**Product**
A wearable chair: two unpowered legs, worn behind the wearer's own, that follow him as he walks and carry him when he sits.

**Who needs it and why**
People who stand all day at assembly lines, in kitchens and in packing halls. They need a seat at any spot, with nothing to fetch, park or charge.

**Wearer**
- Up to 120 kg, sharing his weight between both legs
- Must survive twice that load, when he drops onto it or leans on one leg
- Body height 155 to 190 cm
- Over clothes: waist up to 1,200 mm, thigh up to 700 mm; round the shoe's instep up to 400 mm

**Sitting and walking**
- Lowest seat 460 mm or less above the floor, highest 520 mm or more
- Fits the wearer's height in steps of 40 mm or less
- Each wearer can choose between two seat heights, at least 40 mm apart, without taking the chair off
- A knock must not change the chosen seat, and a change left half made must not leave him without support
- Level walking: the knee bends freely to 65 degrees
- All settings without tools, at 15 N or less

**Size and mass**
- 1.5 kg complete
- Hard parts behind the wearer no wider than 300 mm with the legs together

**Duty and environment**
- 200 sits a working day for two years
- Indoors, with sweat, dust, splashes and smooth wet floors

**Business**
- 10,000 chairs a year
- Works cost of 60 euros or less, with tooling spread over three years
- Processes and suppliers are open

**Design reasoning**

## What 120 kg does to a knee

Each leg carries half the wearer: 120 × 9.81 / 2 = 589 N. He balances with the middle of the pad above the front of the chair's foot. On the longest leg and the lower seat, that load line passes 203 mm behind the knee, so the knee must hold 589 × 0.203 = 120 N m. At the higher seat the lever is 185 mm, which gives 109 N m. Below the knee, the telescoping leg carries the 589 N and the bending that it causes. While he walks, the knee turns almost unloaded; while he sits, it is loaded but still.

If he leans back from that balance he tips over, as only the foot's front edge is on the floor. The foot needs a heel that lands further back; its reach has to be worked out and tried, with the clearance it costs in walking and the longer lever it gives the load on the knee.

## Main choices

| Question | Chosen | Alternative | Why it loses |
|---|---|---|---|
| What stops the knee? | A strut behind it, 40 mm from the knee's axis when loaded: 3.0 kN | Stop faces inside the knee, at most 21 mm from the axis | 120 / 0.021 = 5.7 kN, on small faces |
| | | Lockable gas strut | Holds the same 3 kN, but adds valve, seals and a release to each leg |
| What sets the seat height? | A block slid under the strut, only pressed | A 10 mm cross pin under the strut | 1,200 N on each 3.4 mm wall is 35 MPa, and a pin can be left half in |
| What sets the leg length? | Sprung button in a row of holes | Clamp round the tube | At a friction of 0.2 it needs 2.9 kN of squeeze, and relies on the wearer to tighten it |
| What is the structure? | Moulded glass-filled nylon | Welded aluminium | 20,000 thighs a year would each need forming, welding and machining, against moulding and drilling |

## Catching the knee at two angles

The strut hangs from a pin in the thigh, 24 mm behind the knee and 40 mm above it. Its round nose slides down the bore of the shank. At 90 degrees of bend the pin lies exactly above the shank's axis, so the 3.0 kN runs straight down the strut. Its toe then lands on an anvil, part of a solid floor across the shank.

For the higher seat, a selector lies between toe and anvil and stops the knee at 75 degrees. The load is 109 / 0.045 = 2.4 kN, through a solid cross wall 5.6 mm thick. Drawn back 16 mm, the selector offers a window, and the toe passes through to the anvil 11 mm lower. The floor is 8.5 mm deep, and 13.5 mm at the anvil. Its plain plate lies below, where it is pulled, with ribs on top.

The pad leans 29 degrees on the thigh, which brings it within 9 degrees of level at every setting.

## Not being dropped by a half-made setting

A sprung catch locks the selector at both ends of its travel, ahead of a tooth on the shank or behind it. The faces are square and overlap by 2 mm, so pushing on the knob alone cannot release it. Let go anywhere between, the selector is run forward by its return spring and locks at the higher seat. That spring gives 4 N forward and 8.5 N drawn back. The catch's own spring needs at most 2.3 N.

## Pins that nylon can bear

The strut's pin loads each thigh wall with 1,500 N. Over 15.8 × 4.05 mm that is 23 MPa; an 8 mm pin would double it. A solid steel pin this wide weighs 76 g. Bored to 12 mm and made of 7075 aluminium, it weighs 12 g, so both large pins are hollow.

The knee's pin carries about 2,450 N in two acetal bushes: 1,225 / (15.8 × 4.3) = 18 MPa. Their flanges are also the thrust washers. Twice the load brings these pressures to 47 and 36 MPa, below the 110 of moist PA6-GF30 and acetal's yield of about 65.

## Short and tall wearers

The knee stands at about 0.285 of body height, so 35 cm between wearers is 100 mm at the leg. Three steps of 32 mm fall short; four give 128 mm. From knee to sole the leg measures 386 to 514 mm, which leaves about 27 mm under it when the tallest wearer stands; clearance in a stride is to be tried.

The inner leg is a 28 × 1.2 mm aluminium tube. At full length the load passes 48 mm from it at the shank's mouth: 589 × 48 / 649 mm³ = 44 MPa of bending. With compression that is 50, or 100 at twice the load; 6061-T6 yields at about 240. The lock button is 12 mm across. At the lowest hole, where the shank's wall bears over 1.9 mm, it presses with 589 / (12 × 1.9) = 26 MPa. Its spring gives 5 N at rest and 11 N when the button clears the bore.

## Staying with the body

A heel link with two free pivots ties each leg to the shoe; it bears no weight when he sits. A pivoted cross link keeps the two pads side by side and slides 36 mm to follow the wearer's width. The pads are 130 mm wide at a pitch of 131 mm, so they nearly meet. Belt, hangers, thigh and instep straps adjust by hook and loop, which grips anywhere; the belt opens at a buckle. There are no motors, cables or hoses.

## Pieces and how they are made

| Pieces | Material | Process |
|---|---|---|
| Thigh, shank, strut, selector, catch, collars | PA6-GF30 | Injection moulded; main eyes finished by drilling |
| Knee caps, knob, pin plugs, heel links, heel fitting, cross link's bodies | PA6 | Injection moulded |
| Knee bushes, lock plug, tube guides | Acetal | Injection moulded |
| Knee and strut pins | 7075-T6 | Turned from tube, hard anodised |
| Inner tube | 6061-T6 | Extruded, sawn, drilled, anodised |
| Lock button, rivets, link pins, axle | C10C steel | Cold headed, black zinc plated |
| Springs | Stainless steel | Coiled |
| Foot | EPDM | Pressed in a mould |
| Straps | Polyester webbing | Cut and sewn |

Moulding shapes the large pieces. The thigh's hollow narrows upward by 0.5 degrees a side, so that one long core can be drawn out below. The shank takes a core from each end, with the floor between them. The eyes of thigh and shank are moulded solid and then drilled, so no weld line crosses them. Dowels, screws, washers, retaining rings, buckle, strap rings and hook tape are bought.

## Assembly and service

1. Build the inner leg: plug, spring and button in the tube, then cross pin, collar and foot.
2. Slide the selector through the shank; add catch, return spring and knob.
3. Clip the bushes into the thigh, pin the strut, fit its retaining ring and plugs.
4. Lay the guides on the tube, and push the shank over them until they snap.
5. Lead the strut into the shank, press in the knee pin, snap on the caps.
6. Rivet on heel link and shoe harness, join the legs by the cross link, and thread the straps.

For service, a notch in the cheek under each cap lets it be levered off, and the tube guides release when their barbs are pressed in through the shank.

## Check against the brief

| Target | Verdict |
|---|---|
| Carries him when he sits | Missed as drawn: if he leans back he tips over, until the foot's heel is worked out and tried |
| 120 kg | To be tested; estimated tension is up to 46 MPa round the thigh's eyes, and 55 at the corners where web meets cheek |
| Twice the load | Missed as drawn, and the weakest point: corners where web meets cheek reach an estimated 110 MPa, about the strength of moist PA6-GF30. They must be thicker and rounder, and the thigh's eyes, at 92 MPa, and the shank's, at 84, need more wall, and the shank's fork more room for it; how much has to be worked out with the longer lever of the foot's heel, then tested, and it adds weight |
| 155 to 190 cm | Leg length met, with 128 mm of adjustment for 100; the fit of belt and heel link is to be tested on wearers |
| Waist, thigh, instep | Met: straps close on 1,340, 810 and 450 mm |
| Seat 460 or less, 520 or more | Met: about 415 and 580 mm |
| Steps of 40 mm or less | Met: 32 mm |
| Two seats 40 mm apart | Met: 49 to 51 mm; reaching the knob with the chair on is to be tried |
| No accidental or half-made change | To be tested, with knocks and dirt; the catch and return spring are there for it. The length button isn't safe yet: a knock that presses it flush leaves only its dome in the wall at all but the shortest setting, and between holes the leg slides until one catches. It needs a guard, and that catch a test |
| Knee free to 65 degrees | Met: 75, or 90 at the lower seat |
| No tools, 15 N | No tools: met. 15 N: springs ask at most about 11 N, but the pull on the leg that slips the lock button's dome under the wall is to be tested |
| 1.5 kg | Missed: 2 × 0.79 kg of legs and 0.13 kg of link and belt make about 1.7 kg. The loaded walls can't be thinned, so I ask the buyer whether he can take that, and what the stronger legs add |
| 300 mm wide | Met: 261 mm over the pads |
| 200 sits a day for two years | To be tested: 100,000 sits at 250 days a year. At 55 MPa, half the moist strength, the corners may tire first, so fatigue must set their new shape |
| Sweat, dust, splashes, wet floors | To be tested; the main metal parts are anodised, plated or stainless, the feet rubber |
| 60 euros | Not costed; prices for pieces, moulds and assembly must be had before release. Moulding, cold heading and bought small parts serve it |

Two more points stay open. The stops have no buffers, which saves parts but makes sitting down hard and audible; if drop tests show more than twice the load, they need them. The cross link slides 36 mm where about 55 would suit wide wearers; no more fits between its eyes, so it needs shorter blocks and eyes, or a two-stage slide. 
Of glass-filled nylon, the heel link's upper joint would take an estimated 100 N of sideways knock at the shoe, and a harder kick could snap it and leave the leg astray when he sits. So the link is of unfilled nylon. When moist it yields at less than half of that, but it should bend before the collar's glass-filled lug breaks; both are to be tested with kicks. A bent link can lead the leg astray too, so that joint must be made stronger, or spring back.

Still to be drawn into the model that follows:
- Before release: the foot's heel, the stronger shank and thigh, the length button's guard, the cross link's longer slide, the heel link's upper joint
- After the buyer's answer: any change for weight

design.py (build123d, millimetres) builds the pieces and their assembly, and ends with product, the parts list, where each made piece names the folder of its shop programs. Its other words: bodies: what moves as one, the first standing still; joins: how the copies of a body hold; joints: a tree, each at 0 in the pose drawn; stops: copies that meet at the end of a range; loops: pins that close a linkage; springs: their two ends; order: each copy with the way it comes from, and how far; show: about six seconds of the product at work; stands: false if it is held, hung or bolted down; mounted: what a wall, door or bench holds; flexes: a piece that bends as the hinge; slings: cloth or cord fast to two bodies; in_place: wound, tied or threaded where it sits; yearly: how many are made in a year; spec: the ratings, loads, sizes and flows of such a product; turn: leaves its place by turning; drives: what moves each axis; tools: tool points with their payload; tolerances: datums, sizes and fits that matter, by piece. Part 1 of 3:

FILE: design.py
"""Wearable chair: two passive legs that hang behind the wearer's own, fold as he walks and stop when he sits.

x points to the wearer's right, y forward, z up. Sizes of a leg are measured from its knee axis.
"""

import functools
import math

from build123d import *


def sin(degrees):
    return math.sin(math.radians(degrees))


def cos(degrees):
    return math.cos(math.radians(degrees))


def tan(degrees):
    return math.tan(math.radians(degrees))


def polar(centre, radius, degrees):
    return centre[0] + radius * cos(degrees), centre[1] + radius * sin(degrees)


# ---------------------------------------------------------------- all mouldings
WALL = 3
DRAFT = 0.6
BORE_DRAFT = 0.5  # of the long cores in thigh and shank, which are polished
PLAY = 0.2  # of a pin that runs in a moulded hole
PRESS = 0.08  # of a pin that is pressed into one; its knurl, which isn't drawn, stands 0.3 more
SEAT = 0.1  # play of a piece that is snapped into one
LEAD = 0.3  # lead-in chamfer of a hole
PILOT = 0.83  # cored hole of a tapping screw, as a share of the screw
KNOB_SCREW, SCREW = 2.9, 3.5  # ISO 7049

# ---------------------------------------------------------------- seat pad
LEG_PITCH = 131
PAD_W, PAD_CORNER = 130, 62
PAD_TOP, PAD_BOTTOM = 293, 130
PAD_LEAN = 29
PAD_LIP_Y, PAD_ROLL_R = 21.5, 60  # the face rolls off to upright at its lower end
DISH_R = 180
PAD_WALL, RIM_DEPTH, RIM_W, RIM_R = 2.3, 8, 3, 4
SLOT_W, SLOT_H, SLOT_Z = 35, 7, 283
HIP = (-63.5, 289.5)  # middle of the bar above the slot

# ---------------------------------------------------------------- thigh beam
BEAM_W, BEAM_D, BEAM_EDGE = 49, 40, 2
BEAM_TAPER = 0.5
BEAM_SIDE_WALL = 4.5  # all round both eyes, and so right up the hollow, from which the long core is drawn
BEAM_WALL, BACK_WALL = 2.3, 1.8  # in front, where it is pulled, and behind
KNUCKLE_R, SEAM_Z, SEAM_R = 17, -7, 13  # the front wall ends 2 thick at the seam, which is the stop of the straight knee
HUMP, HUMP_R = (-24, 40), 16
HUMP_START, HUMP_SLOPE, BACK_WALL_END, BACK_WALL_LIP = 70, 140, 58, 2
GUSSET_Y, GUSSET_R, GUSSET_FOOT = -55, 150, 130
GUSSET_T, GUSSET_INNER = 2.6, 19
TAB_BAR_Z, TAB_BAR_H, TAB_SLOT_W, TAB_SLOT_H = 121, 5, 17, 3.5  # two slots in the front wall leave a bar for the strap tab
SPRUE_Z, SPRUE_DIMPLE_D, DRILL_POINT = 138, 6, 118  # behind the tab, where the sprue is drilled off the pad's lip
TAB_RIB_T, TAB_RIB_H, TAB_RIB_FOOT, TAB_RIB_RAMP = 2.2, 4.5, 94, 18  # a rib inside at each end of the slots

# ---------------------------------------------------------------- knee
PIN_HOLE, PIN_BORE, PIN_HEAD_D, PIN_HEAD_T, PIN_NOSE, PIN_KNURL_L = 16, 12, 18, 0.7, 0.7, 3.5  # both pins are hollow, for a wide bearing at little weight
PIN_D = PIN_HOLE - PLAY
PIN_PLUG_L, PIN_PLUG_WALL, PIN_PLUG_TOLERANCE, PIN_SINK = 8, 1.2, 0.05, 0.5
CLIP_D, CLIP_T, CLIP_WRAP, CLIP_GROOVE_D, CLIP_GROOVE_W = 18.7, 1, 230, 14.5, 1.1  # crescent ring for a shaft of 16
KNURL_L = 3  # of the small pins
HUMP_LAND_D, HUMP_LAND_X = 21, 24
CLIP_X = BEAM_W / 2 - BEAM_SIDE_WALL - (HUMP[1] + CLIP_D / 2) * tan(BORE_DRAFT) - SEAT - CLIP_GROOVE_W / 2  # just inside the wall that the head lies on
BUSH_D, BUSH_L, BUSH_FLANGE_D, BUSH_FLANGE_T, BUSH_SEAT_X = 18, 6.2, 23, 0.8, 24.6
BUSH_GRIP, BUSH_BARB, BUSH_BARB_W = 4.8, 0.3, 5
SHANK_Y, LEDGE_Z = -40, -44  # the shank's axis and its upper mouth; also the cheek's lower centre
CHEEK_R, CHEEK_IN, CHEEK_OUT = 21, 25.6, 29.4
CRADLE_WALL, APRON_WALL = 3.6, 4  # between the cheeks, and under the stop of the straight knee
CHEEK_BOSS_D, CHEEK_BOSS_X = 36, 30.6  # round the pin, under the cap
KNEE_PIN_X = CHEEK_BOSS_X - PIN_HEAD_T
CHEEK_L = math.hypot(SHANK_Y, LEDGE_Z)
CHEEK_ANGLE = math.degrees(math.atan2(LEDGE_Z, SHANK_Y))
CAP_T, CAP_EDGE = 2, 1.3
PRY_W, PRY_T, PRY_L = 6, 0.8, 3  # a notch under the lower end of the cap, to lever it off
STUDS, STUD_W, STUD_T, STUD_BLADE, STUD_BARB, STUD_TIP = (22, 58), 6, 3.2, 0.9, 0.35, 0.65  # the cap's split snaps
HIGH_SEAT, LOW_SEAT = 75, 90  # the knee's bend on its two stops
# 120 N m on the low stop put 3,000 N on the strut's pin and 2,450 N on the knee's:
# up to 46 MPa of tension round the thigh's eyes, 42 round the shank's, and 35 in its floor.

# ---------------------------------------------------------------- shank
SHANK_D, MOUTH_Z = 40, -342  # the top of the collar, on the shortest leg
OVERRUN = 0.8  # the leg slides so far past its first and last hole, so that the button always finds them
MOUTH_FLANGE_D, MOUTH_FLANGE_T = 39, 1.2  # of the bush
SHANK_END = MOUTH_Z + OVERRUN + MOUTH_FLANGE_T
BORE_LIP = 2.5  # keeps the strut's nose in the bore when the knee is straight
WEB_X, WEB_T, APRON_END = 19.9, 2.7, -51
WEB_EDGE = ((19, -8), (-5, -105), (-20, -210))
WEB_END_R = 9
UPPER_BORE, LOWER_BORE = 32.9, 32.5  # both at the floor between them
FLOOR_DEPTH, FLOOR_T, FLOOR_ROOT_R, RIB_ROOT_R = 8.5, 3.6, 1.5, 1.4  # a plain plate below, where it is pulled, with ribs standing on it
FLOOR_RIBS, FLOOR_RIB_T, FLOOR_RIB_PITCH, ANVIL_SLOT_W = 3, 3.7, 5.5, 2
NET_TOP, NET_BOTTOM, NET_SUNK, NET_RIB, NET_MESH = -139, -197, 0.5, 1.2, (16, 23)
LOCK_Z, LOCK_PITCH, LOCK_HOLES, LOCK_HOLE_D = -154, 32, 5, 12.5
LOCK_DISH_DEPTH, LOCK_DISH_SLOPE = 0.6, 20  # round each hole, for the fingertip
STROKE = LOCK_PITCH * (LOCK_HOLES - 1)

# ---------------------------------------------------------------- angle selector
SELECTOR_Z, SELECTOR_W, SELECTOR_TRAVEL, SELECTOR_PLAY = -122, 16, 16, 0.4
SURROUND_W, SURROUND_BACK, SURROUND_FRONT, SURROUND_EDGE = 25, -62, -19.5, 1.2
SELECTOR_HEAD_W, SELECTOR_HEAD_T, SELECTOR_HEAD_SUNK = 19, 3, 1.5
GATE_RELIEF = 0.5  # off the head's underside, so that the gate's stub clears the recess which the head enters
KNOB_W, KNOB_H, KNOB_T, KNOB_WALL, KNOB_SOCKET = 20, 28, 7, 1.8, 3.2
KNOB_RIDGE_W, KNOB_RIDGE_H = 2, 0.6  # an upright ridge on its face
KNOB_SCREW_HOLE, KNOB_BOSS_D, KNOB_BOSS_T = 8.6, 9, 1.6
KNOB_Y = SURROUND_FRONT + SELECTOR_TRAVEL
SELECTOR_BACK, SELECTOR_FRONT = SURROUND_BACK + SELECTOR_HEAD_SUNK, KNOB_Y + KNOB_SOCKET
SELECTOR_TOP, SELECTOR_BOTTOM, SELECTOR_EDGE = SELECTOR_Z + SELECTOR_W / 2, SELECTOR_Z - SELECTOR_W / 2, 0.7
FLOOR_Z = SELECTOR_Z - (SELECTOR_W + SELECTOR_PLAY) / 2
FLOOR_BOTTOM = FLOOR_Z - FLOOR_DEPTH
SELECTOR_WALL, SELECTOR_ROOF, SELECTOR_POCKET_W, STOP_WALL = 2.4, 2.8, 9, 5.6
PANEL_L, PANEL_H, PANEL_DEPTH = 14, 11, 0.4  # a sunk panel in each side of its rear end
WINDOW_BACK, WINDOW_FRONT = -31.8, -16.2  # the toe passes through it at the low seat
WINDOW_W = SELECTOR_W - 2 * SELECTOR_WALL
ANVIL_W = WINDOW_W - SELECTOR_PLAY
RAIL_T, RAIL_H, RAIL_BLEND, SILL_DROP = 3, 9, 5, 0.5  # the selector lies on the anvil, clear of the windows' sills
RAIL_X = (SELECTOR_W + SELECTOR_PLAY) / 2
# A catch in the selector springs up ahead of a tooth on the shank at the high seat, and behind it at the low one: both faces are square, so no push undoes it.
# Anywhere between, it lies under the tooth, and the return spring runs the selector forward until it locks at the high seat
TOOTH_W, TOOTH_H, TOOTH_GRIP, CATCH_PLAY = 6, 4.5, 2, 0.3
TOOTH_FRONT = WINDOW_FRONT - CATCH_PLAY
CATCH_STROKE, CATCH_T, CATCH_PLATE_W, CATCH_LEG = 2.7, 2.4, 15, 7.5
CATCH_BUTTON_L, CATCH_BUTTON_PROUD = 4.8, 3  # on top of the knob, set back from the face that the calf meets
DECK_Z = SELECTOR_TOP - CATCH_T - CATCH_STROKE
CATCH_SPRING = dict(wire=0.35, outer=4.5, active_coils=6, free_length=12.5)  # 1.5 to 2.3 N
CATCH_SPRING_Y, CATCH_SPRING_Z = -12.6, -124
RETURN_SPRING = dict(wire=0.5, outer=4.5, active_coils=30, free_length=49)  # 4 N at the high seat and 8.5 N at the low
RETURN_SPRING_Y, RETURN_SPRING_Z = -35.5, SELECTOR_BOTTOM + RETURN_SPRING["outer"] / 2
SPRING_ROD_D, SPRING_ROD_L, SPRING_ROOM = 3.2, 18, 5  # the knob's rod, which guides it, and the width that either spring has

# ---------------------------------------------------------------- strut
STRUT_HEAD_W, STRUT_HUB_H, STRUT_HUB_D = 36, 1.3, 21  # the hub stands out on one side; on the other lies the ring that keeps the pin
STRUT_W, STRUT_D, STRUT_WEB, STRUT_SPINE = 31, 26, 3.4, 6
STRUT_NOSE, NOSE_D, NOSE_ABOVE, NOSE_BELOW = 87.5, 32.6, 7, 2
TOE_D, TOE_W, TOE_R, TOE_POCKET, TOE_RIB = 13, 9.8, 60, 2.4, 3.2
LATTICE_PITCH, LATTICE_HOLE, LATTICE_START = 11, 8.8, -20
HEAD_RIB, HEAD_SPOKES = 2.2, (-30, 30)


def hump_at(bend):
    """The strut's pin, seen from the shank, with the knee bent so far."""
    return HUMP[0] * cos(bend) - HUMP[1] * sin(bend), HUMP[0] * sin(bend) + HUMP[1] * cos(bend)


def strut_tilt(bend):
    return math.degrees(math.asin((SHANK_Y - hump_at(bend)[0]) / STRUT_NOSE))


def nose_z(bend):
    return hump_at(bend)[1] - STRUT_NOSE * cos(strut_tilt(bend))


TOE_L = TOE_R - (SELECTOR_TOP + TOE_R - nose_z(HIGH_SEAT)) / cos(strut_tilt(HIGH_SEAT))
TOE_Y = SHANK_Y - (TOE_R - TOE_L) * sin(strut_tilt(HIGH_SEAT))  # where it lands at the high seat
ANVIL_Z = nose_z(LOW_SEAT) - TOE_L  # where the toe lands at the low seat

# ---------------------------------------------------------------- inner leg
TUBE_D, TUBE_WALL, TUBE_TOP = 28, 1.2, -141.5
KEY_W, KEY_H = 6, 1.1  # a bead along the tube's front keeps it from turning
TUBE_PLAY, TUBE_LOCK_HOLE = 0.3, 12.3  # of what goes into its raw bore
TUBE_BORE = TUBE_D - 2 * TUBE_WALL
BUTTON_D, BUTTON_PROUD, BUTTON_DOME = 12, 3.5, 3.5  # pressed 1.5 under the shank's face, only its dome is left in the wall, and slips under it
BUTTON_FREE = 7.6  # pressed in so far, it clears the bore
BUTTON_BODY_D, BUTTON_BODY_L, BUTTON_BORE, BUTTON_FLOOR = 14, 8.5, 9, 5
BUTTON_TIP = SHANK_D / 2 + BUTTON_PROUD  # from the tube's axis
BUTTON_SHOULDER = math.sqrt((TUBE_BORE / 2) ** 2 - (BUTTON_BODY_D / 2) ** 2)
PLUG_BELOW, PLUG_FLANGE, PLUG_WALL, PLUG_SEAT, PLUG_PIN_Z = 19, 1.5, 1.6, 9, -12.5
PLUG_RIB, PLUG_FLATS = 2, 19.6  # a rib over the button's tail, and the lower pocket's width between the flats for the cross pin
LOCK_SPRING = dict(wire=0.8, outer=8, active_coils=12, free_length=34)
MOUTH_BUSH_L, MOUTH_BUSH_WALL, MOUTH_BUSH_WAIST, MOUTH_LAND, MOUTH_STOP_T, MOUTH_SLIT = 70, 1.6, 19, 9, 3, 1.5
MOUTH_BARB, MOUTH_BARB_W, MOUTH_BARB_Z = 1.2, 9, (19, 25)  # it snaps into two small windows in the shank
SMALL_PIN_D, STOP_PIN_L, COLLAR_PIN_L = 4, 32, 30
TUBE_PIN_HOLE, LOOSE_PIN_HOLE = SMALL_PIN_D - 0.03, SMALL_PIN_D + 0.3
MOUTH_STOP = LOCK_Z + PLUG_PIN_Z - STROKE - OVERRUN - SMALL_PIN_D / 2 - SHANK_END  # where the cross pin lands in the bush

# ---------------------------------------------------------------- collar, foot and heel link; from the top of the collar
COLLAR_D, COLLAR_H, COLLAR_RIB = 35, 20, 2
SPIGOT_L, SPIGOT_WALL, COLLAR_PIN_Z = 20, 2.7, 10
FOOT_W, FOOT_D, FOOT_H, FOOT_BEVEL, FOOT_EDGE = 24, 27, 24, (10, 5), 1.5
FOOT_PEG_W, FOOT_PEG_D, FOOT_PEG_L, SOLE_WEB = 14, 16, 14, 3
LUG_Y, LUG_R, LUG_T = 33, 9, 8
LINK_L, LINK_T, LINK_TOP_R, LINK_END_R, LINK_ANGLE = 145, 9, 12, 10, 21
LINK_SLOTS, LINK_SLOTTED, LINK_WALL = 3, 117, 2.7
LAP_PLAY = 0.2
LAP_T = (LINK_T - LAP_PLAY) / 2
LINK_EYE_T, LAP_ROOT_R = 7.5, 1.4  # the upper lap, ahead of the collar, takes the whole moment of a sideways knock
LUG_X = LINK_EYE_T - LINK_T / 2 + LAP_PLAY
LUG_CORE_W, LUG_CORES = 2.8, ((0, 5.8), (9.5, 17.5), (21.5, 28.2))  # blind pockets, which core out lug and eye where they weaken them least
EYE_PIN_D, EYE_PIN_R, EYE_PINS, EYE_SLOT_W, EYE_SLOT_Z = 3, 7.3, 5, 2.4, (-12.5, -5.5)
RIVET_D, RIVET_HEAD_D, RIVET_HEAD_T, RIVET_TAIL_D, RIVET_SET_D, RIVET_SET_T = 6, 10, 1.6, 4.2, 6.4, 1.4
HEEL_GRIP, ANKLE_GRIP = LINK_T + LAP_PLAY, LINK_EYE_T + LUG_T + 2 * LAP_PLAY
WASHER_D, WASHER_BORE, WASHER_T = 9, 4.3, 0.8  # ISO 7089 M4
FITTING_W, FITTING_H, FITTING_T, FITTING_Y, FITTING_LUG_R = 24, 26, 4, 15, 7
FITTING_SLOT_W, FITTING_BAR_X = 2.4, (FITTING_W - FITTING_T) / 2

# ---------------------------------------------------------------- cross link
CROSS = (-73, 266)
BLOCK_H, BLOCK_D, BLOCK_TAIL, BLOCK_ARM, BLOCK_CORNER, BLOCK_EDGE = 26, 20, 12, 22.5, 5, 1.5
BLOCK_PARTING = BLOCK_CORNER + 1.2 - BLOCK_D / 2
LINK_PIN_L, LINK_PIN_HEAD_D, LINK_PIN_HEAD_T, LINK_PIN_Z = 26, 8, 2, -BLOCK_H / 2
EAR_HOLE = SMALL_PIN_D + PLAY
EAR_R, EAR_T, EARS = 4.8, 4, (-6.8, 6.8)  # the pad's two ears inside the block
EYE_T, EYE_R, SWIVEL_D = 11, 11, 23
SWIVEL_MESH, SWIVEL_HOLE, SWIVEL_WEB = (3.5, 5.4), (4.8, 7.4), 2.4  # its ribs cross, and are cored down to a web
SWIVEL_HALF = LEG_PITCH / 2 - BLOCK_ARM
SWIVEL_NECK, SWIVEL_COLLAR = 14, 7
SWIVEL_PIN_Y = 1.2 - BLOCK_D / 2
SWIVEL_PIN_L = 18
AXLE_D, AXLE_HEAD_D, AXLE_HEAD_T, AXLE_FAST = 6, 11.5, 2.5, 12
SPREAD = 36  # the swivel slides, so that the pads follow the wearer's width; of some 55, no more fits between its eyes
GUIDE_FLANGE, GUIDE_SPIGOT = 2, 7
KEEPER_D, KEEPER_DRILL, KEEPER_HOLE, KEEPER_GROOVE_W = 2, 1.8, 1.97, 2.1  # small dowels in reamed holes; they lie in ring grooves, and hold axle and guide against the pull of the legs
AXLE_KEEPER_L, AXLE_KEEPER_AT, AXLE_GROOVE_D = 10, 2.8, 4.8  # from the axle's tip
GUIDE_KEEPER_L, GUIDE_KEEPER_AT, GUIDE_GROOVE_D, KEEPER_WELL_D = 14, 3.2, 10.4, 3.6  # from the sleeve's mouth
AXLE_KEEPER_R, GUIDE_KEEPER_R = [(groove + KEEPER_GROOVE_W) / 2 for groove in (AXLE_GROOVE_D, GUIDE_GROOVE_D)]

# ---------------------------------------------------------------- straps
# The straps that adjust are cut from loop-faced webbing. A length of hook tape is sewn to each free end, and grips that face anywhere.
WEBBING_T, LAYER_GAP, FOLD_RUN = 1, 0.1, 12  # stitches aren't drawn
HOOK_T, HOOK_L = 0.8, 50
BELT_WEBBING, STRAP_WEBBING, SHOE_WEBBING, TAB_WEBBING = 38, 30, 20, 15
BELT_W, BELT_D, BELT_Z = 272, 190, 453
BELT_BACK_R, BELT_FRONT_R, BELT_FRONT_Y = 56, 85, 94
# Let out, the belt closes on 1,340 round, the thigh straps on 810 and the instep straps on 450; the hangers drop 100 more.
BELT_TAIL, THIGH_TAIL_TO, INSTEP_TAIL_TO, INSTEP_INNER_END = 60, 50, 255, -25  # tails end on a straight, or at a heading round a bend
SEWN_END, HEEL_SEWN_TO = 26, 60
BUCKLE_L, BUCKLE_H, BUCKLE_T, BAR_D = 72, 47, 9, 3.6
HANGER_R, HANGER_FOLD = 7.6, 85
THIGH_STRAP_Z, THIGH_STRAP_X, THIGH_STRAP_R, THIGH_STRAP_SPREAD, THIGH_LOBES = 156, 12, 61, 18, (120, 225, 315)
TAB_WRAP, TAB_KINK, TAB_KINK_Z = 3.4, 2.5, 127
THIGH_STRAP_Y = PAD_LIP_Y + 4.5  # its back, with the tail between it and the pad
TAB_Y = THIGH_STRAP_Y + WEBBING_T + 0.3  # the tab's nearer layer, inside the strap
RING_SPAN, RING_AT, RING_ANGLE = 12, 81, 30
SHOE_W, SHOE_H, SHOE_SOLE_R, SHOE_TOP_R, HEEL_R = 92, 104, 22, 42, 30
SHOE_Y, SHOE_DROOP = 142, 10  # the instep strap, from the heel pivot

# ---------------------------------------------------------------- where the pivots lie
ANKLE = (SHANK_Y + LUG_Y, MOUTH_Z - COLLAR_H / 2)
HEEL = polar(ANKLE, LINK_L, LINK_ANGLE - 90)
KNEE_HEIGHT = -HEEL[1] + (SHOE_Y + SHOE_WEBBING / 2) * sin(SHOE_DROOP) + (SHOE_H + WEBBING_T) / 2 * cos(SHOE_DROOP)


def across(x=0.0):
    """A sketch plane seen from the right: u forward, v up."""
    return Plane.YZ.offset(x)


def from_behind(y):
    """A sketch plane that extrudes forward: u to the left, v up."""
    return Plane((0, y, 0), (-1, 0, 0), (0, 1, 0))


def from_ahead(y):
    """A sketch plane that extrudes backward: u to the right, v up."""
    return Plane((0, y, 0), (1, 0, 0), (0, -1, 0))


def with_draft(prism, plane):
    """The prism, narrowing away from the plane on which it stands."""
    return prism.draft([f for f in prism.faces() if abs(f.normal_at().dot(plane.z_dir)) < 0.5], plane, DRAFT)


def extrude_drafted(outline, amount, mode=Mode.ADD):
    """Extrudes the sketch just drawn, as a mould forms it."""
    add([with_draft(prism, outline.workplanes[0]) for prism in extrude(amount=amount, mode=Mode.PRIVATE).solids()], mode=mode)


def crowned(sketch, width):
    """A side outline given its width, with draft both ways from the middle."""
    with BuildPart() as part:
        add(with_draft(extrude(sketch, amount=width / 2, dir=(1, 0, 0), mode=Mode.PRIVATE).solid(), Plane.YZ))
        mirror(about=Plane.YZ)
    return part.part


def leaning(x, per_y=0.0, per_z=0.0):
    """The right-hand plane through (x, 0, 0) that moves outward by these angles along y and z, and its left-hand twin. Both face inward."""
    return [Plane((side * x, 0, 0), z_dir=(-side, tan(per_y), tan(per_z))) for side in (1, -1)]


def rod(diameter, start, end):
    with BuildPart() as part:
        with BuildSketch(Plane(start, z_dir=Vector(end) - Vector(start))):
            Circle(diameter / 2)
        extrude(amount=(Vector(end) - Vector(start)).length)
    return part.part


def cross_hole(diameter, half, y=0.0, z=0.0):
    """A hole along x between two faces at +-half, with a lead-in at each."""
    bore, mouth = diameter / 2, diameter / 2 + LEAD
    side = [(bore, half - LEAD), (mouth, half), (mouth, half + 1), (0, half + 1)]
    return Location((0, y, z), (0, 90, 0)) * turned([*side, *[(r, -x) for r, x in reversed(side)]])


def barbs(radius, high, catch, tip, width):
    """Two snap barbs on a round wall, toward +x and -x. Each stands so high at its catch, and runs out at its tip."""
    with BuildPart() as pair:
        with BuildSketch(Plane.XZ):
            Polygon((radius - 0.5, catch), (radius + high, catch), (radius + high, catch + (tip - catch) / 4), (radius - 0.5, tip), align=None)
        revolve(axis=Axis.Z)
        with Locations((0, 0, catch)):
            Box(4 * radius, width, 4 * abs(tip - catch), mode=Mode.INTERSECT)
    return pair.part


def diamond_pockets(plane, spots, size, depth):
    """The drafted pins that core a lattice."""
    with BuildPart() as pins:
        with BuildSketch(plane) as outline:
            with Locations(*spots):
                Polygon((size[0] / 2, 0), (0, size[1] / 2), (-size[0] / 2, 0), (0, -size[1] / 2), align=None)
        extrude_drafted(outline, depth)
    return pins.part


# ================================================================ thigh with its seat pad
@functools.cache
def ahead_of_pad(depth):
    """All that lies ahead of a surface so far under the pad's dished face."""
    roll_axis = Axis((0, PAD_LIP_Y - PAD_ROLL_R, PAD_BOTTOM), (1, 0, 0))
    with BuildPart() as room:
        with BuildSketch(Plane.XY.offset(PAD_BOTTOM)) as section:
            with Locations((0, PAD_LIP_Y + DISH_R)):
                Circle(DISH_R + depth)
            Rectangle(1.7 * PAD_W, 2 * DISH_R, mode=Mode.INTERSECT)
        face = section.sketch.face()
        extrude(face, amount=2 * PAD_BOTTOM, dir=(0, 0, -1))
        revolve(face, roll_axis, PAD_LEAN)
        extrude(face.rotate(roll_axis, PAD_LEAN), amount=PAD_TOP, dir=(0, -sin(PAD_LEAN), cos(PAD_LEAN)))
    return room.part


def pad_outline(inset=0.0):
    """The pad's outline as a prism that narrows forward."""
    behind = HIP[0] - 2 * RIM_DEPTH
    with BuildPart() as prism:
        with BuildSketch(from_behind(behind)) as outline:
            with Locations((0, (PAD_TOP + PAD_BOTTOM - 1) / 2)):
                RectangleRounded(PAD_W + 1 - 2 * inset, PAD_TOP - PAD_BOTTOM + 1 - 2 * inset, PAD_CORNER - inset)
        extrude_drafted(outline, 2 * PAD_LIP_Y - behind)
    return prism.part


def pad():
    """The dished seat with its rounded rim."""
    face, back = ahead_of_pad(0), ahead_of_pad(RIM_DEPTH)
    with BuildPart() as shell:
        add(pad_outline())
        add(back, mode=Mode.INTERSECT)
        add(face, mode=Mode.SUBTRACT)
        rim = [e for e in shell.edges() if abs((e @ 0.5).X) > 1 or abs((e @ 0.5).Z - (PAD_TOP + PAD_BOTTOM) / 2) > PAD_CORNER + 20]
        outer = [e for e in rim if pad_outline().shell().distance_to(e @ 0.5) < 0.01]
        fillet([e for e in outer if face.distance_to(e @ 0.5) < 0.01], RIM_R)
        add(pad_outline(RIM_W) - ahead_of_pad(PAD_WALL), mode=Mode.SUBTRACT)
    return shell.part


BEAM_SIDES = leaning(BEAM_W / 2 - KNUCKLE_R * tan(DRAFT), DRAFT, -BEAM_TAPER)


def beam_half_depth(z):
    return BEAM_D / 2 - z * tan(BEAM_TAPER)


def beam_outline():
    """The thigh from the side: knuckle, hump, back and gussets."""
    reach = math.hypot(*HUMP)
    under = math.degrees(math.atan2(HUMP[1], HUMP[0]) + math.acos((KNUCKLE_R - HUMP_R) / reach))
    hump_top, foot = polar(HUMP, HUMP_R, HUMP_SLOPE), (-beam_half_depth(GUSSET_FOOT), GUSSET_FOOT)
    bend = (-beam_half_depth(HUMP_START), hump_top[1] + (-beam_half_depth(HUMP_START) - hump_top[0]) * tan(HUMP_SLOPE - 90))
    with BuildSketch(Plane.YZ) as outline:
        with BuildLine():
            FilletPolyline((beam_half_depth(PAD_TOP), PAD_TOP), (beam_half_depth(-KNUCKLE_R), -KNUCKLE_R), (0, -KNUCKLE_R), radius=SEAM_R)
            RadiusArc((0, -KNUCKLE_R), polar((0, 0), KNUCKLE_R, under), KNUCKLE_R)
            Line(polar((0, 0), KNUCKLE_R, under), polar(HUMP, HUMP_R, under))
            ThreePointArc(polar(HUMP, HUMP_R, under), polar(HUMP, HUMP_R, 180), hump_top)
            FilletPolyline(hump_top, bend, foot, radius=25)
            sweep_up = JernArc(foot, Vector(foot) - Vector(bend), GUSSET_R, PAD_LEAN)
            slope_end = sweep_up @ 1 + (sweep_up % 1) * ((GUSSET_Y - (sweep_up @ 1).X) / (sweep_up % 1).X)
            FilletPolyline(sweep_up @ 1, slope_end, (GUSSET_Y, PAD_TOP), radius=30)
            Line((GUSSET_Y, PAD_TOP), (beam_half_depth(PAD_TOP), PAD_TOP))
        make_face()
    return outline.sketch


def tab_ribs():
    """They carry the front wall's load past the tab's slots, and thicken upward like all that the long core forms."""
    wall, top = beam_half_depth(TAB_RIB_FOOT) - BEAM_WALL, PAD_TOP - PAD_CORNER
    grown = 2 * (top - TAB_BAR_Z) * tan(DRAFT)
    with BuildPart() as ribs:
        with BuildSketch(Plane((0, 0, top), (-1, 0, 0), (0, 0, -1))) as outline:
            with Locations((TAB_SLOT_W / 2 + TAB_RIB_T, wall - TAB_RIB_H + BEAM_D / 2)):
                Rectangle(TAB_RIB_T + grown, BEAM_D + grown)
        extrude_drafted(outline, top - TAB_RIB_FOOT)
        split(bisect_by=Plane((0, wall, TAB_RIB_FOOT), z_dir=(0, TAB_RIB_RAMP, TAB_RIB_H)))
        mirror(about=Plane.YZ)
    return ribs.part


@functools.cache
def beam_room():
    """The hollow of the beam. It narrows upward, and opens backward under the hump for the strut."""
    below, front, back, lean = -3 * KNUCKLE_R, BEAM_D / 2 - BEAM_WALL - 0.2, BACK_WALL - BEAM_D / 2, tan(BORE_DRAFT)
    hump_top, lip = polar(HUMP, HUMP_R, HUMP_SLOPE), BACK_WALL_END + BACK_WALL_LIP
    flare, edge = [hump_top[0] + (z - hump_top[1]) / tan(HUMP_SLOPE - 90) for z in (BACK_WALL_END, lip)]
    with BuildPart() as room:
        with BuildSketch(across(-BEAM_W)):
            Polygon(
                (front - below * lean, below), (front - PAD_TOP * lean, PAD_TOP), (back + PAD_TOP * lean, PAD_TOP), (back + HUMP_START * lean, HUMP_START),
                (flare + 1.3 * BEAM_WALL, BACK_WALL_END), (edge, BACK_WALL_END), (edge, lip + 0.5), (2 * HUMP[0], lip + 0.5), (2 * HUMP[0], below), align=None)
        extrude(amount=2 * BEAM_W, dir=(1, 0, 0))
        for plane in leaning(BEAM_W / 2 - BEAM_SIDE_WALL, per_z=-BORE_DRAFT):
            split(bisect_by=plane)
        add(tab_ribs(), mode=Mode.SUBTRACT)
        add(ahead_of_pad(PAD_WALL + 0.2), mode=Mode.SUBTRACT)
    return room.part


def gusset_channels():
    """The two valleys between the three gussets."""
    with BuildPart() as channels:
        with BuildSketch(from_behind(GUSSET_Y - 5)) as outline:
            with Locations(*[(side * (GUSSET_INNER + GUSSET_T / 2) / 2, (PAD_TOP + GUSSET_FOOT) / 2) for side in (1, -1)]):
                Rectangle(GUSSET_INNER - GUSSET_T / 2, PAD_TOP - GUSSET_FOOT + 10)
        extrude_drafted(outline, -GUSSET_Y)
        split(bisect_by=Plane((0, -beam_half_depth(GUSSET_FOOT) - 0.6, GUSSET_FOOT), z_dir=(0, -1, tan(2 * DRAFT))))
    return channels.part


def pad_ears():
    """Two ears behind the pad, on which the cross link's block turns."""
    root = GUSSET_Y + 17
    with BuildPart() as ears:
        with BuildSketch(from_ahead(root)) as outline:
            with Locations(*[(0, CROSS[1] + z) for z in EARS]):
                Rectangle(2 * EAR_R + 0.7, EAR_T + 0.5)
        extrude_drafted(outline, root - CROSS[0] + EAR_R)
        tips = [e for e in ears.edges().group_by(Axis.Y)[0] if e.length < EAR_T + 1]
        fillet(tips, EAR_R - 0.3)
    return ears.part


THIGH_EYES = [(BUSH_D, BUSH_SEAT_X, (0, 0)), (PIN_HOLE, HUMP_LAND_X, HUMP)]  # for the knee bushes and the strut's pin: hole, half width and centre
SHANK_EYES = [(PIN_HOLE, KNEE_PIN_X, (0, 0))]


def eye_spots(eyes):
    """The lead-in at each mouth of these eyes, which is all that the mould forms of them."""
    return [
        Location((side * x, *centre), (0, 90 * side, 0)) * turned([(0, -2 * LEAD), (diameter / 2 - LEAD, -2 * LEAD), (diameter / 2 + LEAD, 0), (diameter / 2 + LEAD, 1), (0, 1)])
        for diameter, x, centre in eyes for side in (1, -1)]


def eye_holes(eyes):
    """They are drilled from the solid, so that no weld line crosses an eye"""
    return [rod(diameter, (-2 * x, *centre), (2 * x, *centre)) for diameter, x, centre in eyes]


def lip_y(z):
    return PAD_LIP_Y - PAD_ROLL_R + math.sqrt(PAD_ROLL_R**2 - (z - PAD_BOTTOM) ** 2)


SPRUE_DIMPLE_Y, SPRUE_DIMPLE_DEPTH = lip_y(SPRUE_Z + SPRUE_DIMPLE_D / 2), SPRUE_DIMPLE_D / 2 / tan(DRILL_POINT / 2)


def thigh_lands():
    """A flat on each side wall round each eye."""
    return [
        rod(diameter, (side * (BEAM_W / 2 - BEAM_SIDE_WALL / 2 - 0.5), *centre), (side * x, *centre))
        for diameter, x, centre in ((BUSH_FLANGE_D, BUSH_SEAT_X, (0, 0)), (HUMP_LAND_D, HUMP_LAND_X, HUMP)) for side in (1, -1)]


def make_thigh(drilled=True):
    with BuildPart() as beam:
        extrude(beam_outline(), amount=BEAM_W, dir=(1, 0, 0))
        split(bisect_by=BEAM_SIDES[0])
        flank = max(beam.faces(), key=lambda f: f.normal_at().X)
        fillet([e for e in flank.edges() if e.center().Z < PAD_TOP - 1], BEAM_EDGE)
        mirror(about=Plane.YZ)
        add(gusset_channels(), mode=Mode.SUBTRACT)
        with BuildSketch(Plane.YZ):  # the step that stops the knee when it is straight
            with Locations((0, SEAM_Z)):
                Rectangle(BEAM_D, BEAM_D, align=(Align.MIN, Align.MAX))
            Circle(KNUCKLE_R, mode=Mode.SUBTRACT)
        extrude(amount=BEAM_W, both=True, mode=Mode.SUBTRACT)
    with BuildPart() as blend:  # closes the crack between the pad's lower end and the beam
        add(pad_outline(RIM_W / 2))
        with Locations((0, PAD_LIP_Y, PAD_BOTTOM)):
            Box(2 * BEAM_W, 2 * RIM_DEPTH + 2, 2 * BEAM_W, mode=Mode.INTERSECT)
        for plane in BEAM_SIDES:
            split(bisect_by=plane)
    with BuildPart() as thigh:
        add([beam.part, blend.part, pad_ears(), *thigh_lands()])
        add(ahead_of_pad(PAD_WALL / 2), mode=Mode.SUBTRACT)
        add(pad())
        add(beam_room(), mode=Mode.SUBTRACT)
        with BuildSketch(from_ahead(BEAM_D / 2)) as outline:
            with Locations((0, TAB_BAR_Z)):
                with GridLocations(1, TAB_BAR_H + TAB_SLOT_H, 1, 2):
                    SlotOverall(TAB_SLOT_W, TAB_SLOT_H)
        extrude_drafted(outline, 2.5 * BEAM_WALL, mode=Mode.SUBTRACT)
        fillet([e for e in thigh.edges(Select.LAST) if abs(e.center().X) < TAB_SLOT_W / 2 and (e @ 0.5).Y > beam_half_depth(TAB_BAR_Z) - 0.1], 0.8)
        with BuildSketch(from_ahead(GUSSET_Y + 8)) as outline:
            with Locations((0, SLOT_Z)):
                SlotOverall(SLOT_W, SLOT_H)
        extrude_drafted(outline, 25, mode=Mode.SUBTRACT)
        add(eye_spots(THIGH_EYES), mode=Mode.SUBTRACT)
        if drilled:
            add(eye_holes(THIGH_EYES), mode=Mode.SUBTRACT)
            dimple = turned([(0, -SPRUE_DIMPLE_DEPTH), (SPRUE_DIMPLE_D / 2, 0), (SPRUE_DIMPLE_D / 2, WALL), (0, WALL)])
            add(Location((0, SPRUE_DIMPLE_Y, SPRUE_Z), (-90, 0, 0)) * dimple, mode=Mode.SUBTRACT)
            add(rod(EAR_HOLE, (0, CROSS[0], CROSS[1] - BLOCK_H / 2), (0, CROSS[0], CROSS[1] + BLOCK_H / 2)), mode=Mode.SUBTRACT)
    return thigh.part


# ================================================================ shank
def cheek_outline(radius):
    with BuildSketch(Plane.YZ) as outline:
        with Locations((SHANK_Y / 2, LEDGE_Z / 2)):
            SlotCenterToCenter(CHEEK_L, 2 * radius, rotation=CHEEK_ANGLE)
    return outline.sketch


def web_outline(inset=0.0):
    """The side webs that run down from the cheeks to the tube."""
    top, middle, end = [(y - inset, z) for y, z in WEB_EDGE]
    with BuildSketch(Plane.YZ) as outline:
        with BuildLine():
            edge = ThreePointArc(top, middle, end)
            toe = JernArc(end, edge % 1, WEB_END_R, -80)
            Polyline(toe @ 1, (SHANK_Y, (toe @ 1).Y - 1), (SHANK_Y, LEDGE_Z), top)
        make_face()
    return outline.sketch


def on_shank(z):
    return Locations((0, SHANK_Y, z))


def widening(diameter, z, to, draft=DRAFT):
    """An upright cone that has this diameter at z, and its draft from there to the other height."""
    far = diameter / 2 + abs(to - z) * tan(draft)
    with BuildPart() as cone:
        with on_shank((z + to) / 2):
            Cone(*((diameter / 2, far) if to > z else (far, diameter / 2)), abs(to - z))
    return cone.part


def upper_bore():
    return widening(UPPER_BORE, FLOOR_BOTTOM + FLOOR_T, LEDGE_Z + BORE_LIP + 1)


@functools.cache
def head_room():
    """The fork and the strut's bore, open upward."""
    sky = 3 * CHEEK_R
    with BuildPart() as fork:
        with BuildSketch(Plane.YZ) as opening:
            Polygon((SHANK_Y - 1.5 * CHEEK_R, LEDGE_Z), (SHANK_Y, LEDGE_Z), (0, SEAM_Z), (1.5 * CHEEK_R, SEAM_Z), (1.5 * CHEEK_R, sky), (SHANK_Y - 1.5 * CHEEK_R, sky), align=None)
        extrude(opening.sketch, amount=CHEEK_OUT, both=True)
        extrude(cheek_outline(CHEEK_R - CRADLE_WALL), amount=CHEEK_OUT, both=True)
        for plane in leaning(CHEEK_IN, per_z=DRAFT):
            split(bisect_by=plane)
    with BuildPart() as apron:
        extrude(web_outline(APRON_WALL), amount=WEB_X, both=True)
        split(bisect_by=Plane.XY.offset(APRON_END + WALL))
        for plane in leaning(WEB_X - WEB_T - 0.2, per_z=DRAFT):
            split(bisect_by=plane)
    with BuildPart() as room:
        add([fork.part, apron.part])
        add(widening(SHANK_D - 0.6, LEDGE_Z + BORE_LIP, LEDGE_Z - CHEEK_R), mode=Mode.SUBTRACT)
        add(upper_bore())
    return room.part


def leg_room():
    """The bore for the inner leg, open downward."""
    bore = widening(LOWER_BORE, FLOOR_BOTTOM, MOUTH_Z - 40, BORE_DRAFT)
    return bore.fillet(FLOOR_ROOT_R, bore.edges().group_by(Axis.Z)[-1])


def between_webs(wider=0.0):
    with BuildPart() as pocket:
        with BuildSketch(from_ahead(2 * CHEEK_R)) as outline:
            with Locations((0, (APRON_END + WEB_EDGE[2][1]) / 2 - WEB_END_R)):
                Rectangle(2 * (WEB_X - WEB_T + 0.5 + wider), APRON_END - WEB_EDGE[2][1] + 2 * WEB_END_R + 1)
        extrude_drafted(outline, 2 * CHEEK_R - SHANK_Y + 1)
    return pocket.part


def net():
    """Crossed ribs on the tube's front, which tie the webs together and stand out nearly as far."""
    wide, high = NET_MESH
    shrink = 1 - NET_RIB * math.hypot(wide, high) / (wide * high)
    spots = [(i * wide / 2, NET_TOP - k * high / 2) for k in range(7) for i in range(-2, 3) if (i + k) % 2]
    with BuildPart() as ribs:
        extrude(web_outline(NET_SUNK), amount=WEB_X - WEB_T / 2, both=True)
        with Locations((0, 0, (NET_TOP + NET_BOTTOM) / 2)):
            Box(2 * WEB_X, -2 * SHANK_Y - SHANK_D / 4, NET_TOP - NET_BOTTOM, mode=Mode.INTERSECT)
        add(diamond_pockets(from_ahead(SHANK_Y / 4), spots, (wide * shrink, high * shrink), -SHANK_Y), mode=Mode.SUBTRACT)
    return ribs.part


def square_boss(plane, width, corner, length, deeper=0.0):
    """A rounded square on the selector's axis, which may reach deeper down."""
    with BuildPart() as boss:
        with BuildSketch(plane) as outline:
            with Locations((0, SELECTOR_Z - deeper / 2)):
                RectangleRounded(width, width + deeper, corner)
        extrude_drafted(outline, length)
    return boss.part


def floor_ribs():
    """What stands on the floor's plate. The anvil, on which the toe or the selector lands, runs fore and aft; a slot cores each end of it, and the front one seats the return spring.
    Cross ribs take its load to the tube and to the two rails that guide the selector, whose tops sweep up into the bore"""
    plate, top = FLOOR_BOTTOM + FLOOR_T, FLOOR_Z + RAIL_H
    footing = Plane((0, SHANK_Y, plate))
    above = widening(UPPER_BORE + 4 * PLAY, top, top + 2 * RAIL_BLEND)
    with BuildPart() as ribs:
        with BuildSketch(footing) as outline:
            Rectangle(ANVIL_W, SHANK_D)
            with GridLocations(1, SHANK_D + FLOOR_RIB_T + PLAY, 1, 2):
                SlotOverall(SHANK_D, ANVIL_SLOT_W, rotation=90, mode=Mode.SUBTRACT)
            with Locations((0, RETURN_SPRING_Y - SHANK_Y + (RETURN_SPRING_Z - plate) * tan(DRAFT))):
                RectangleRounded(SPRING_ROOM, SHANK_D, 0.3, align=(Align.CENTER, Align.MIN), mode=Mode.SUBTRACT)
        extrude_drafted(outline, ANVIL_Z - plate)
        with BuildSketch(footing) as outline:
            with GridLocations(2 * RAIL_X + RAIL_T, 1, 2, 1):
                Rectangle(RAIL_T, SHANK_D)
        extrude_drafted(outline, top + RAIL_BLEND - plate)
        add(above.fillet(RAIL_BLEND, above.edges().group_by(Axis.Z)[0]), mode=Mode.SUBTRACT)
        with BuildSketch(footing) as outline:
            Rectangle(SHANK_D, FLOOR_RIB_T)
            with GridLocations(1, FLOOR_RIB_PITCH, 1, FLOOR_RIBS):
                Rectangle(2 * RAIL_X + RAIL_T, FLOOR_RIB_T)
        extrude_drafted(outline, FLOOR_Z - plate)
        roots = ribs.edges().filter_by(Axis.Y).filter_by_position(Axis.Z, FLOOR_Z - SEAT, FLOOR_Z + SEAT)
        fillet([e for e in roots if ANVIL_W / 2 - PLAY < abs(e.center().X) < RAIL_X + PLAY], RIB_ROOT_R)
        with on_shank(FLOOR_Z):
            Cylinder(SHANK_D / 2 - 1, 2 * SHANK_D, mode=Mode.INTERSECT)
    return ribs.part


def tooth():
    """It hangs in the top of the front window, and is as long as the wall is thick there and a little more"""
    with BuildPart() as lug:
        with BuildSketch(from_behind(SHANK_Y + UPPER_BORE / 2 - 1)) as outline:
            with Locations((0, SELECTOR_TOP - TOOTH_GRIP)):
                Rectangle(TOOTH_W, TOOTH_H, align=(Align.CENTER, Align.MIN))
        extrude_drafted(outline, TOOTH_FRONT - SHANK_Y - UPPER_BORE / 2 + 1)
        add(upper_bore(), mode=Mode.SUBTRACT)
    return lug.part


def lock_holes():
    """Each is dished at its mouth."""
    radius, rim = LOCK_HOLE_D / 2, SHANK_D / 2 - LOCK_DISH_DEPTH
    hole = turned([(0, 0), (radius, 0), (radius, rim), (radius + 2 / tan(LOCK_DISH_SLOPE), rim + 2), (0, rim + 2)])
    return [Location((0, SHANK_Y, LOCK_Z - k * LOCK_PITCH), (90, 0, 0)) * hole for k in range(LOCK_HOLES)]


def snap_windows():
    """In each side: two for the knee cap with a notch to lever it off, and one for the mouth bush."""
    with BuildPart() as windows:
        with BuildSketch(across(-CHEEK_OUT)) as outline:
            with Locations(*[polar((0, 0), along, CHEEK_ANGLE) for along in STUDS]):
                Rectangle(STUD_W + 2 * PLAY, STUD_T + PLAY + SEAT, rotation=CHEEK_ANGLE)
        extrude_drafted(outline, CHEEK_OUT - CHEEK_IN + 2)
        with BuildSketch(across(-CHEEK_OUT)):
            with Locations(polar((0, 0), CHEEK_L + CHEEK_R, CHEEK_ANGLE)):
                Rectangle(2 * PRY_L, PRY_W, rotation=CHEEK_ANGLE)
        extrude(amount=PRY_T)
        with Locations((SHANK_D / 2, SHANK_Y, SHANK_END + sum(MOUTH_BARB_Z) / 2)):
            Box(2 * WALL + 1, MOUTH_BARB_W + 3 * PLAY, MOUTH_BARB_Z[1] - MOUTH_BARB_Z[0] + 2 * SEAT)
        mirror(about=Plane.YZ)
    return windows.part

def make_shank(drilled=True):
    window = SELECTOR_W + SELECTOR_PLAY + 0.2
    with BuildPart() as shank:
        add(crowned(web_outline(), 2 * WEB_X))
        add(between_webs(), mode=Mode.SUBTRACT)
        add(crowned(cheek_outline(CHEEK_R), 2 * CHEEK_OUT))
        add(rod(CHEEK_BOSS_D, (-CHEEK_BOSS_X, 0, 0), (CHEEK_BOSS_X, 0, 0)))
        with on_shank(SHANK_END):
            Cylinder(SHANK_D / 2, LEDGE_Z + BORE_LIP - SHANK_END, align=(Align.CENTER, Align.CENTER, Align.MIN))
        add(net())
        # the selector's two surrounds
        add(square_boss(from_ahead(SHANK_Y - 10), SURROUND_W + 0.2, 5, SHANK_Y - 10 - SURROUND_BACK))
        fillet(shank.edges().group_by(Axis.Y)[0], SURROUND_EDGE)
        add(square_boss(from_behind(SHANK_Y + 10), SURROUND_W - 2, 4, SURROUND_FRONT - SHANK_Y - 10))
        add([head_room(), leg_room()], mode=Mode.SUBTRACT)
        add(floor_ribs())
        add(square_boss(from_behind(SURROUND_BACK), window, 1, 8.5, SILL_DROP), mode=Mode.SUBTRACT)
        add(square_boss(from_ahead(SURROUND_FRONT), window, 1, 7, SILL_DROP), mode=Mode.SUBTRACT)
        add(square_boss(from_behind(SURROUND_BACK), SELECTOR_HEAD_W + SELECTOR_PLAY, 2.7, SELECTOR_HEAD_SUNK), mode=Mode.SUBTRACT)
        add(tooth())
        add(lock_holes(), mode=Mode.SUBTRACT)
        add([rod(PIN_HEAD_D + 2 * PLAY, (side * KNEE_PIN_X, 0, 0), (side * CHEEK_BOSS_X, 0, 0)) for side in (1, -1)], mode=Mode.SUBTRACT)
        add([snap_windows(), *eye_spots(SHANK_EYES)], mode=Mode.SUBTRACT)
        if drilled:
            add(eye_holes(SHANK_EYES), mode=Mode.SUBTRACT)
    return shank.part


def stud_grip(along):
    """The cheek's thickness at a snap, with its play."""
    return CHEEK_OUT - CHEEK_IN - along * sin(CHEEK_ANGLE) * tan(DRAFT) + SEAT


def make_knee_cap():
    """The smooth outside of a cheek. It hides the knee pin and shuts it in; x runs along it from the knee."""
    with BuildPart() as cap:
        with BuildSketch():
            with Locations((CHEEK_L / 2, 0)):
                SlotCenterToCenter(CHEEK_L, 2 * (CHEEK_R - CHEEK_OUT * tan(DRAFT)))
        extrude(amount=CAP_T)
        fillet(cap.edges().group_by(Axis.Z)[-1], CAP_EDGE)
        Cylinder(CHEEK_BOSS_D / 2 + PLAY, CHEEK_BOSS_X + SEAT - CHEEK_OUT, align=(Align.CENTER, Align.CENTER, Align.MIN), mode=Mode.SUBTRACT)
        for along in STUDS:
            grip, flank = stud_grip(along), STUD_T / 2
            hook, root = flank + PLAY / 2 + STUD_BARB, flank - STUD_BLADE
            with BuildSketch(across(along)):
                Polygon((root - 0.1, 0), (root, -grip - STUD_TIP), (flank, -grip - STUD_TIP), (hook, -grip - 0.15), (hook, -grip), (flank, -grip), (flank, 0), align=None)
                mirror(about=Plane.YZ)
            extrude(amount=STUD_W / 2, both=True)
    return cap.part


def make_knee_bush():
    """Plain bearing and thrust washer in one, which clips into the thigh's wall"""
    with BuildPart() as bush:
        Cylinder(BUSH_FLANGE_D / 2, BUSH_FLANGE_T, align=(Align.CENTER, Align.CENTER, Align.MIN))
        Cylinder((BUSH_D - SEAT) / 2, BUSH_L, align=(Align.CENTER, Align.CENTER, Align.MAX))
        chamfer(bush.edges().group_by(Axis.Z)[0], 0.3)
        Hole(PIN_HOLE / 2)
        chamfer([bush.edges().group_by(Axis.Z)[end].sort_by(SortBy.RADIUS)[0] for end in (0, -1)], LEAD)
        add(barbs(BUSH_D / 2, BUSH_BARB, -BUSH_GRIP, -BUSH_L, BUSH_BARB_W))
    return bush.part


# ================================================================ strut and selector
def make_strut(drilled=True):
    """Hangs from its pin at the origin. The nose slides in the shank's bore, and the toe lands on the selector or, through it, on the anvil. Turned round, it serves the other side."""
    nose = (0, -STRUT_NOSE)
    inward = Plane((STRUT_HEAD_W / 2 + 1, 0, 0), (0, -1, 0), (-1, 0, 0))
    with BuildSketch(Plane.YZ) as head:
        Circle(HUMP_R)
    with BuildSketch(Plane.YZ) as band:
        with Locations((0, -STRUT_NOSE + (NOSE_ABOVE - NOSE_BELOW) / 2)):
            Rectangle(2 * NOSE_D, NOSE_ABOVE + NOSE_BELOW)
    with BuildSketch(Plane.YZ) as toe:
        with Locations((0, TOE_R - STRUT_NOSE - TOE_L)):
            Circle(TOE_R)
        with Locations(nose):
            Rectangle(TOE_D, 2 * TOE_L, align=(Align.CENTER, Align.MAX), mode=Mode.INTERSECT)
        fillet(toe.vertices().group_by(Axis.Y)[0], 1)
    with BuildPart() as ball:
        with Locations((0, *nose)):
            Sphere(NOSE_D / 2)
        add(crowned(band.sketch, 2 * NOSE_D), mode=Mode.INTERSECT)
    rows = range(-1, int((STRUT_NOSE - HUMP_R) / LATTICE_PITCH * 2) + 1)
    spots = [(i * LATTICE_PITCH / 2, LATTICE_START - k * LATTICE_PITCH / 2) for k in rows for i in range(-2, 3) if (i + k) % 2 == 0]
    spots = [(y, z) for y, z in spots if z > -STRUT_NOSE]
    spine = [(y, z) for y, z in spots if abs(y) >= LATTICE_PITCH and z > NOSE_ABOVE + LATTICE_PITCH - STRUT_NOSE]
    with BuildPart() as strut:
        with BuildSketch():
            Ellipse(STRUT_W / 2, STRUT_D / 2)
        extrude(amount=-STRUT_NOSE)
        add([ball.part, crowned(toe.sketch, TOE_W)])
        # the lattice, cored from the side down to the web; its outer rows leave a spine
        hole = (LATTICE_HOLE, LATTICE_HOLE)
        add(diamond_pockets(inward, [s for s in spots if s not in spine], hole, inward.origin.X - STRUT_WEB / 2), mode=Mode.SUBTRACT)
        add(diamond_pockets(inward, spine, hole, inward.origin.X - STRUT_SPINE / 2), mode=Mode.SUBTRACT)
        add(crowned(head.sketch, STRUT_HEAD_W))
        with BuildSketch(inward) as outline:
            Circle(HUMP_R - HEAD_RIB)
            Circle(STRUT_HUB_D / 2, mode=Mode.SUBTRACT)
            for spoke in HEAD_SPOKES:
                Rectangle(HEAD_RIB, 2 * HUMP_R, rotation=spoke, mode=Mode.SUBTRACT)
            with Locations((0, -STRUT_NOSE - TOE_L / 2)):
                with GridLocations(TOE_POCKET + TOE_RIB, 1, 2, 1):
                    RectangleRounded(TOE_POCKET, TOE_L - 8, 0.8)
        extrude_drafted(outline, inward.origin.X - STRUT_WEB / 2, mode=Mode.SUBTRACT)
        split(bisect_by=Plane.YZ)
        mirror(about=Plane.YZ)
        with BuildSketch(Plane((-STRUT_HEAD_W / 2, 0, 0), z_dir=(-1, 0, 0))) as outline:
            Circle(STRUT_HUB_D / 2 - 0.2)
        extrude_drafted(outline, STRUT_HUB_H)
        for x, way in ((STRUT_HEAD_W / 2, -1), (-STRUT_HEAD_W / 2 - STRUT_HUB_H, 1)):  # the eye is cored from both ends
            end = Plane((x, 0, 0), z_dir=(way, 0, 0))
            with BuildSketch(end) as outline:
                Circle(PIN_HOLE / 2 - 0.4 + abs(x) * tan(DRAFT))
            extrude_drafted(outline, abs(x), mode=Mode.SUBTRACT)
            with Locations(end):
                Cone(PIN_HOLE / 2 + LEAD, PIN_HOLE / 2 + LEAD - 1, 1, align=(Align.CENTER, Align.CENTER, Align.MIN), mode=Mode.SUBTRACT)
        if drilled:
            add(rod(PIN_HOLE, (-STRUT_HEAD_W, 0, 0), (STRUT_HEAD_W, 0, 0)), mode=Mode.SUBTRACT)
    return strut.part


def selector_cores():
    """What the core forms in its underside: the tunnel by which it straddles the anvil, and a pocket on each side of the solid wall under the toe"""
    start = SELECTOR_BACK + SELECTOR_WALL
    with BuildPart() as cores:
        with BuildSketch(Plane.XY.offset(SELECTOR_BOTTOM)) as outline:
            with Locations((0, start)):
                RectangleRounded(WINDOW_W, SELECTOR_FRONT + 2 - start, 1, align=(Align.CENTER, Align.MIN))
        extrude_drafted(outline, ANVIL_Z - SELECTOR_BOTTOM)
        with BuildSketch(Plane.XY.offset(ANVIL_Z)) as outline:
            for back, front in ((start + PLAY, TOE_Y - STOP_WALL / 2), (TOE_Y + STOP_WALL / 2, WINDOW_BACK - SELECTOR_WALL)):
                with Locations((0, (back + front) / 2)):
                    RectangleRounded(SELECTOR_POCKET_W, front - back, 0.6)
        extrude_drafted(outline, SELECTOR_TOP - SELECTOR_ROOF - ANVIL_Z)
    return cores.part


def selector_panel():
    """The sunk panel in its right side."""
    with BuildPart() as panel:
        with BuildSketch(across(SELECTOR_W / 2 - PANEL_DEPTH)):
            with Locations((SELECTOR_BACK + 1 + PANEL_L / 2, SELECTOR_Z)):
                RectangleRounded(PANEL_L, PANEL_H, 1)
        extrude(amount=2 * PANEL_DEPTH)
    return panel.part


def make_selector():
    """The slide under the strut, in the shank's coordinates. Forward, a solid cross wall stands between toe and anvil, and is only pressed.
    Drawn back, it lets the toe through its window, and bears nothing. The catch lies in the channel ahead of the window."""
    above = Plane((0, 0, SELECTOR_TOP), (1, 0, 0), (0, 0, -1))
    with BuildPart() as selector:
        with BuildSketch(Plane.XY.offset(SELECTOR_BOTTOM)) as outline:
            with Locations((0, (SELECTOR_BACK + SELECTOR_FRONT) / 2)):
                Rectangle(SELECTOR_W, SELECTOR_FRONT - SELECTOR_BACK + 2)
        extrude_drafted(outline, SELECTOR_W)
        split(bisect_by=from_ahead(SELECTOR_FRONT))
        chamfer(selector.edges().filter_by(Axis.Y), SELECTOR_EDGE)
        add(square_boss(from_ahead(SELECTOR_BACK), SELECTOR_HEAD_W, 2.5, SELECTOR_HEAD_T, deeper=-GATE_RELIEF))
        fillet(selector.edges().group_by(Axis.Y)[0], 1.2)
        for end, depth in ((WINDOW_FRONT, SELECTOR_TOP - ANVIL_Z), (SELECTOR_FRONT + 2, SELECTOR_TOP - DECK_Z)):
            with BuildSketch(above) as outline:
                with Locations((0, -(WINDOW_BACK + end) / 2)):
                    RectangleRounded(WINDOW_W + PLAY, end - WINDOW_BACK, 1)
            extrude_drafted(outline, depth, mode=Mode.SUBTRACT)
        with BuildSketch(above.offset(SELECTOR_TOP - DECK_Z)) as outline:
            with Locations((0, -CATCH_SPRING_Y)):
                Circle(SPRING_ROOM / 2)
        extrude_drafted(outline, DECK_Z - CATCH_SPRING_Z, mode=Mode.SUBTRACT)
        add([selector_cores(), selector_panel(), selector_panel().mirror(Plane.YZ)], mode=Mode.SUBTRACT)
        skirts = selector.edges().filter_by(Axis.Y).filter_by_position(Axis.Z, SELECTOR_BOTTOM - SEAT, SELECTOR_BOTTOM + SEAT)
        chamfer([e for e in skirts if abs(abs(e.center().X) - WINDOW_W / 2) < SEAT], SELECTOR_EDGE)
        add(rod(KNOB_SCREW * PILOT, (0, SELECTOR_FRONT - KNOB_SCREW_HOLE, SELECTOR_Z), (0, SELECTOR_FRONT, SELECTOR_Z)), mode=Mode.SUBTRACT)
    return selector.part


CATCH_SLOT_W = TOOTH_W + 2 * CATCH_PLAY
CATCH_PLATE_Y, CATCH_PLATE_T = SELECTOR_FRONT + SEAT, KNOB_T - KNOB_WALL - KNOB_SOCKET - PLAY
CATCH_SHOULDER = SELECTOR_Z + KNOB_H / 2 - KNOB_WALL - (KNOB_T - KNOB_WALL) * tan(DRAFT)
TOOTH_BACK = SHANK_Y + math.sqrt((UPPER_BORE / 2 + (SELECTOR_TOP - FLOOR_BOTTOM - FLOOR_T) * tan(DRAFT)) ** 2 - (TOOTH_W / 2) ** 2)
CATCH_SPRING_L = DECK_Z + CATCH_STROKE + (CATCH_PLATE_Y - CATCH_SPRING_Y - CATCH_SPRING["outer"] / 2) * tan(DRAFT) - CATCH_SPRING_Z
RETURN_SPRING_L = SELECTOR_FRONT - RETURN_SPRING_Y


def catch_slot():
    """The room for the tooth at the low seat, between the two bars of the catch. It runs out through the plate."""
    root = TOOTH_BACK - CATCH_PLAY + SELECTOR_TRAVEL
    with BuildPart() as slot:
        with BuildSketch(from_ahead(CATCH_PLATE_Y + CATCH_PLATE_T)) as outline:
            with Locations((0, SELECTOR_TOP - CATCH_T / 2)):
                Rectangle(CATCH_SLOT_W + PLAY, CATCH_T + 2 * PLAY)
        extrude_drafted(outline, CATCH_PLATE_Y + CATCH_PLATE_T - root)
    return slot.part
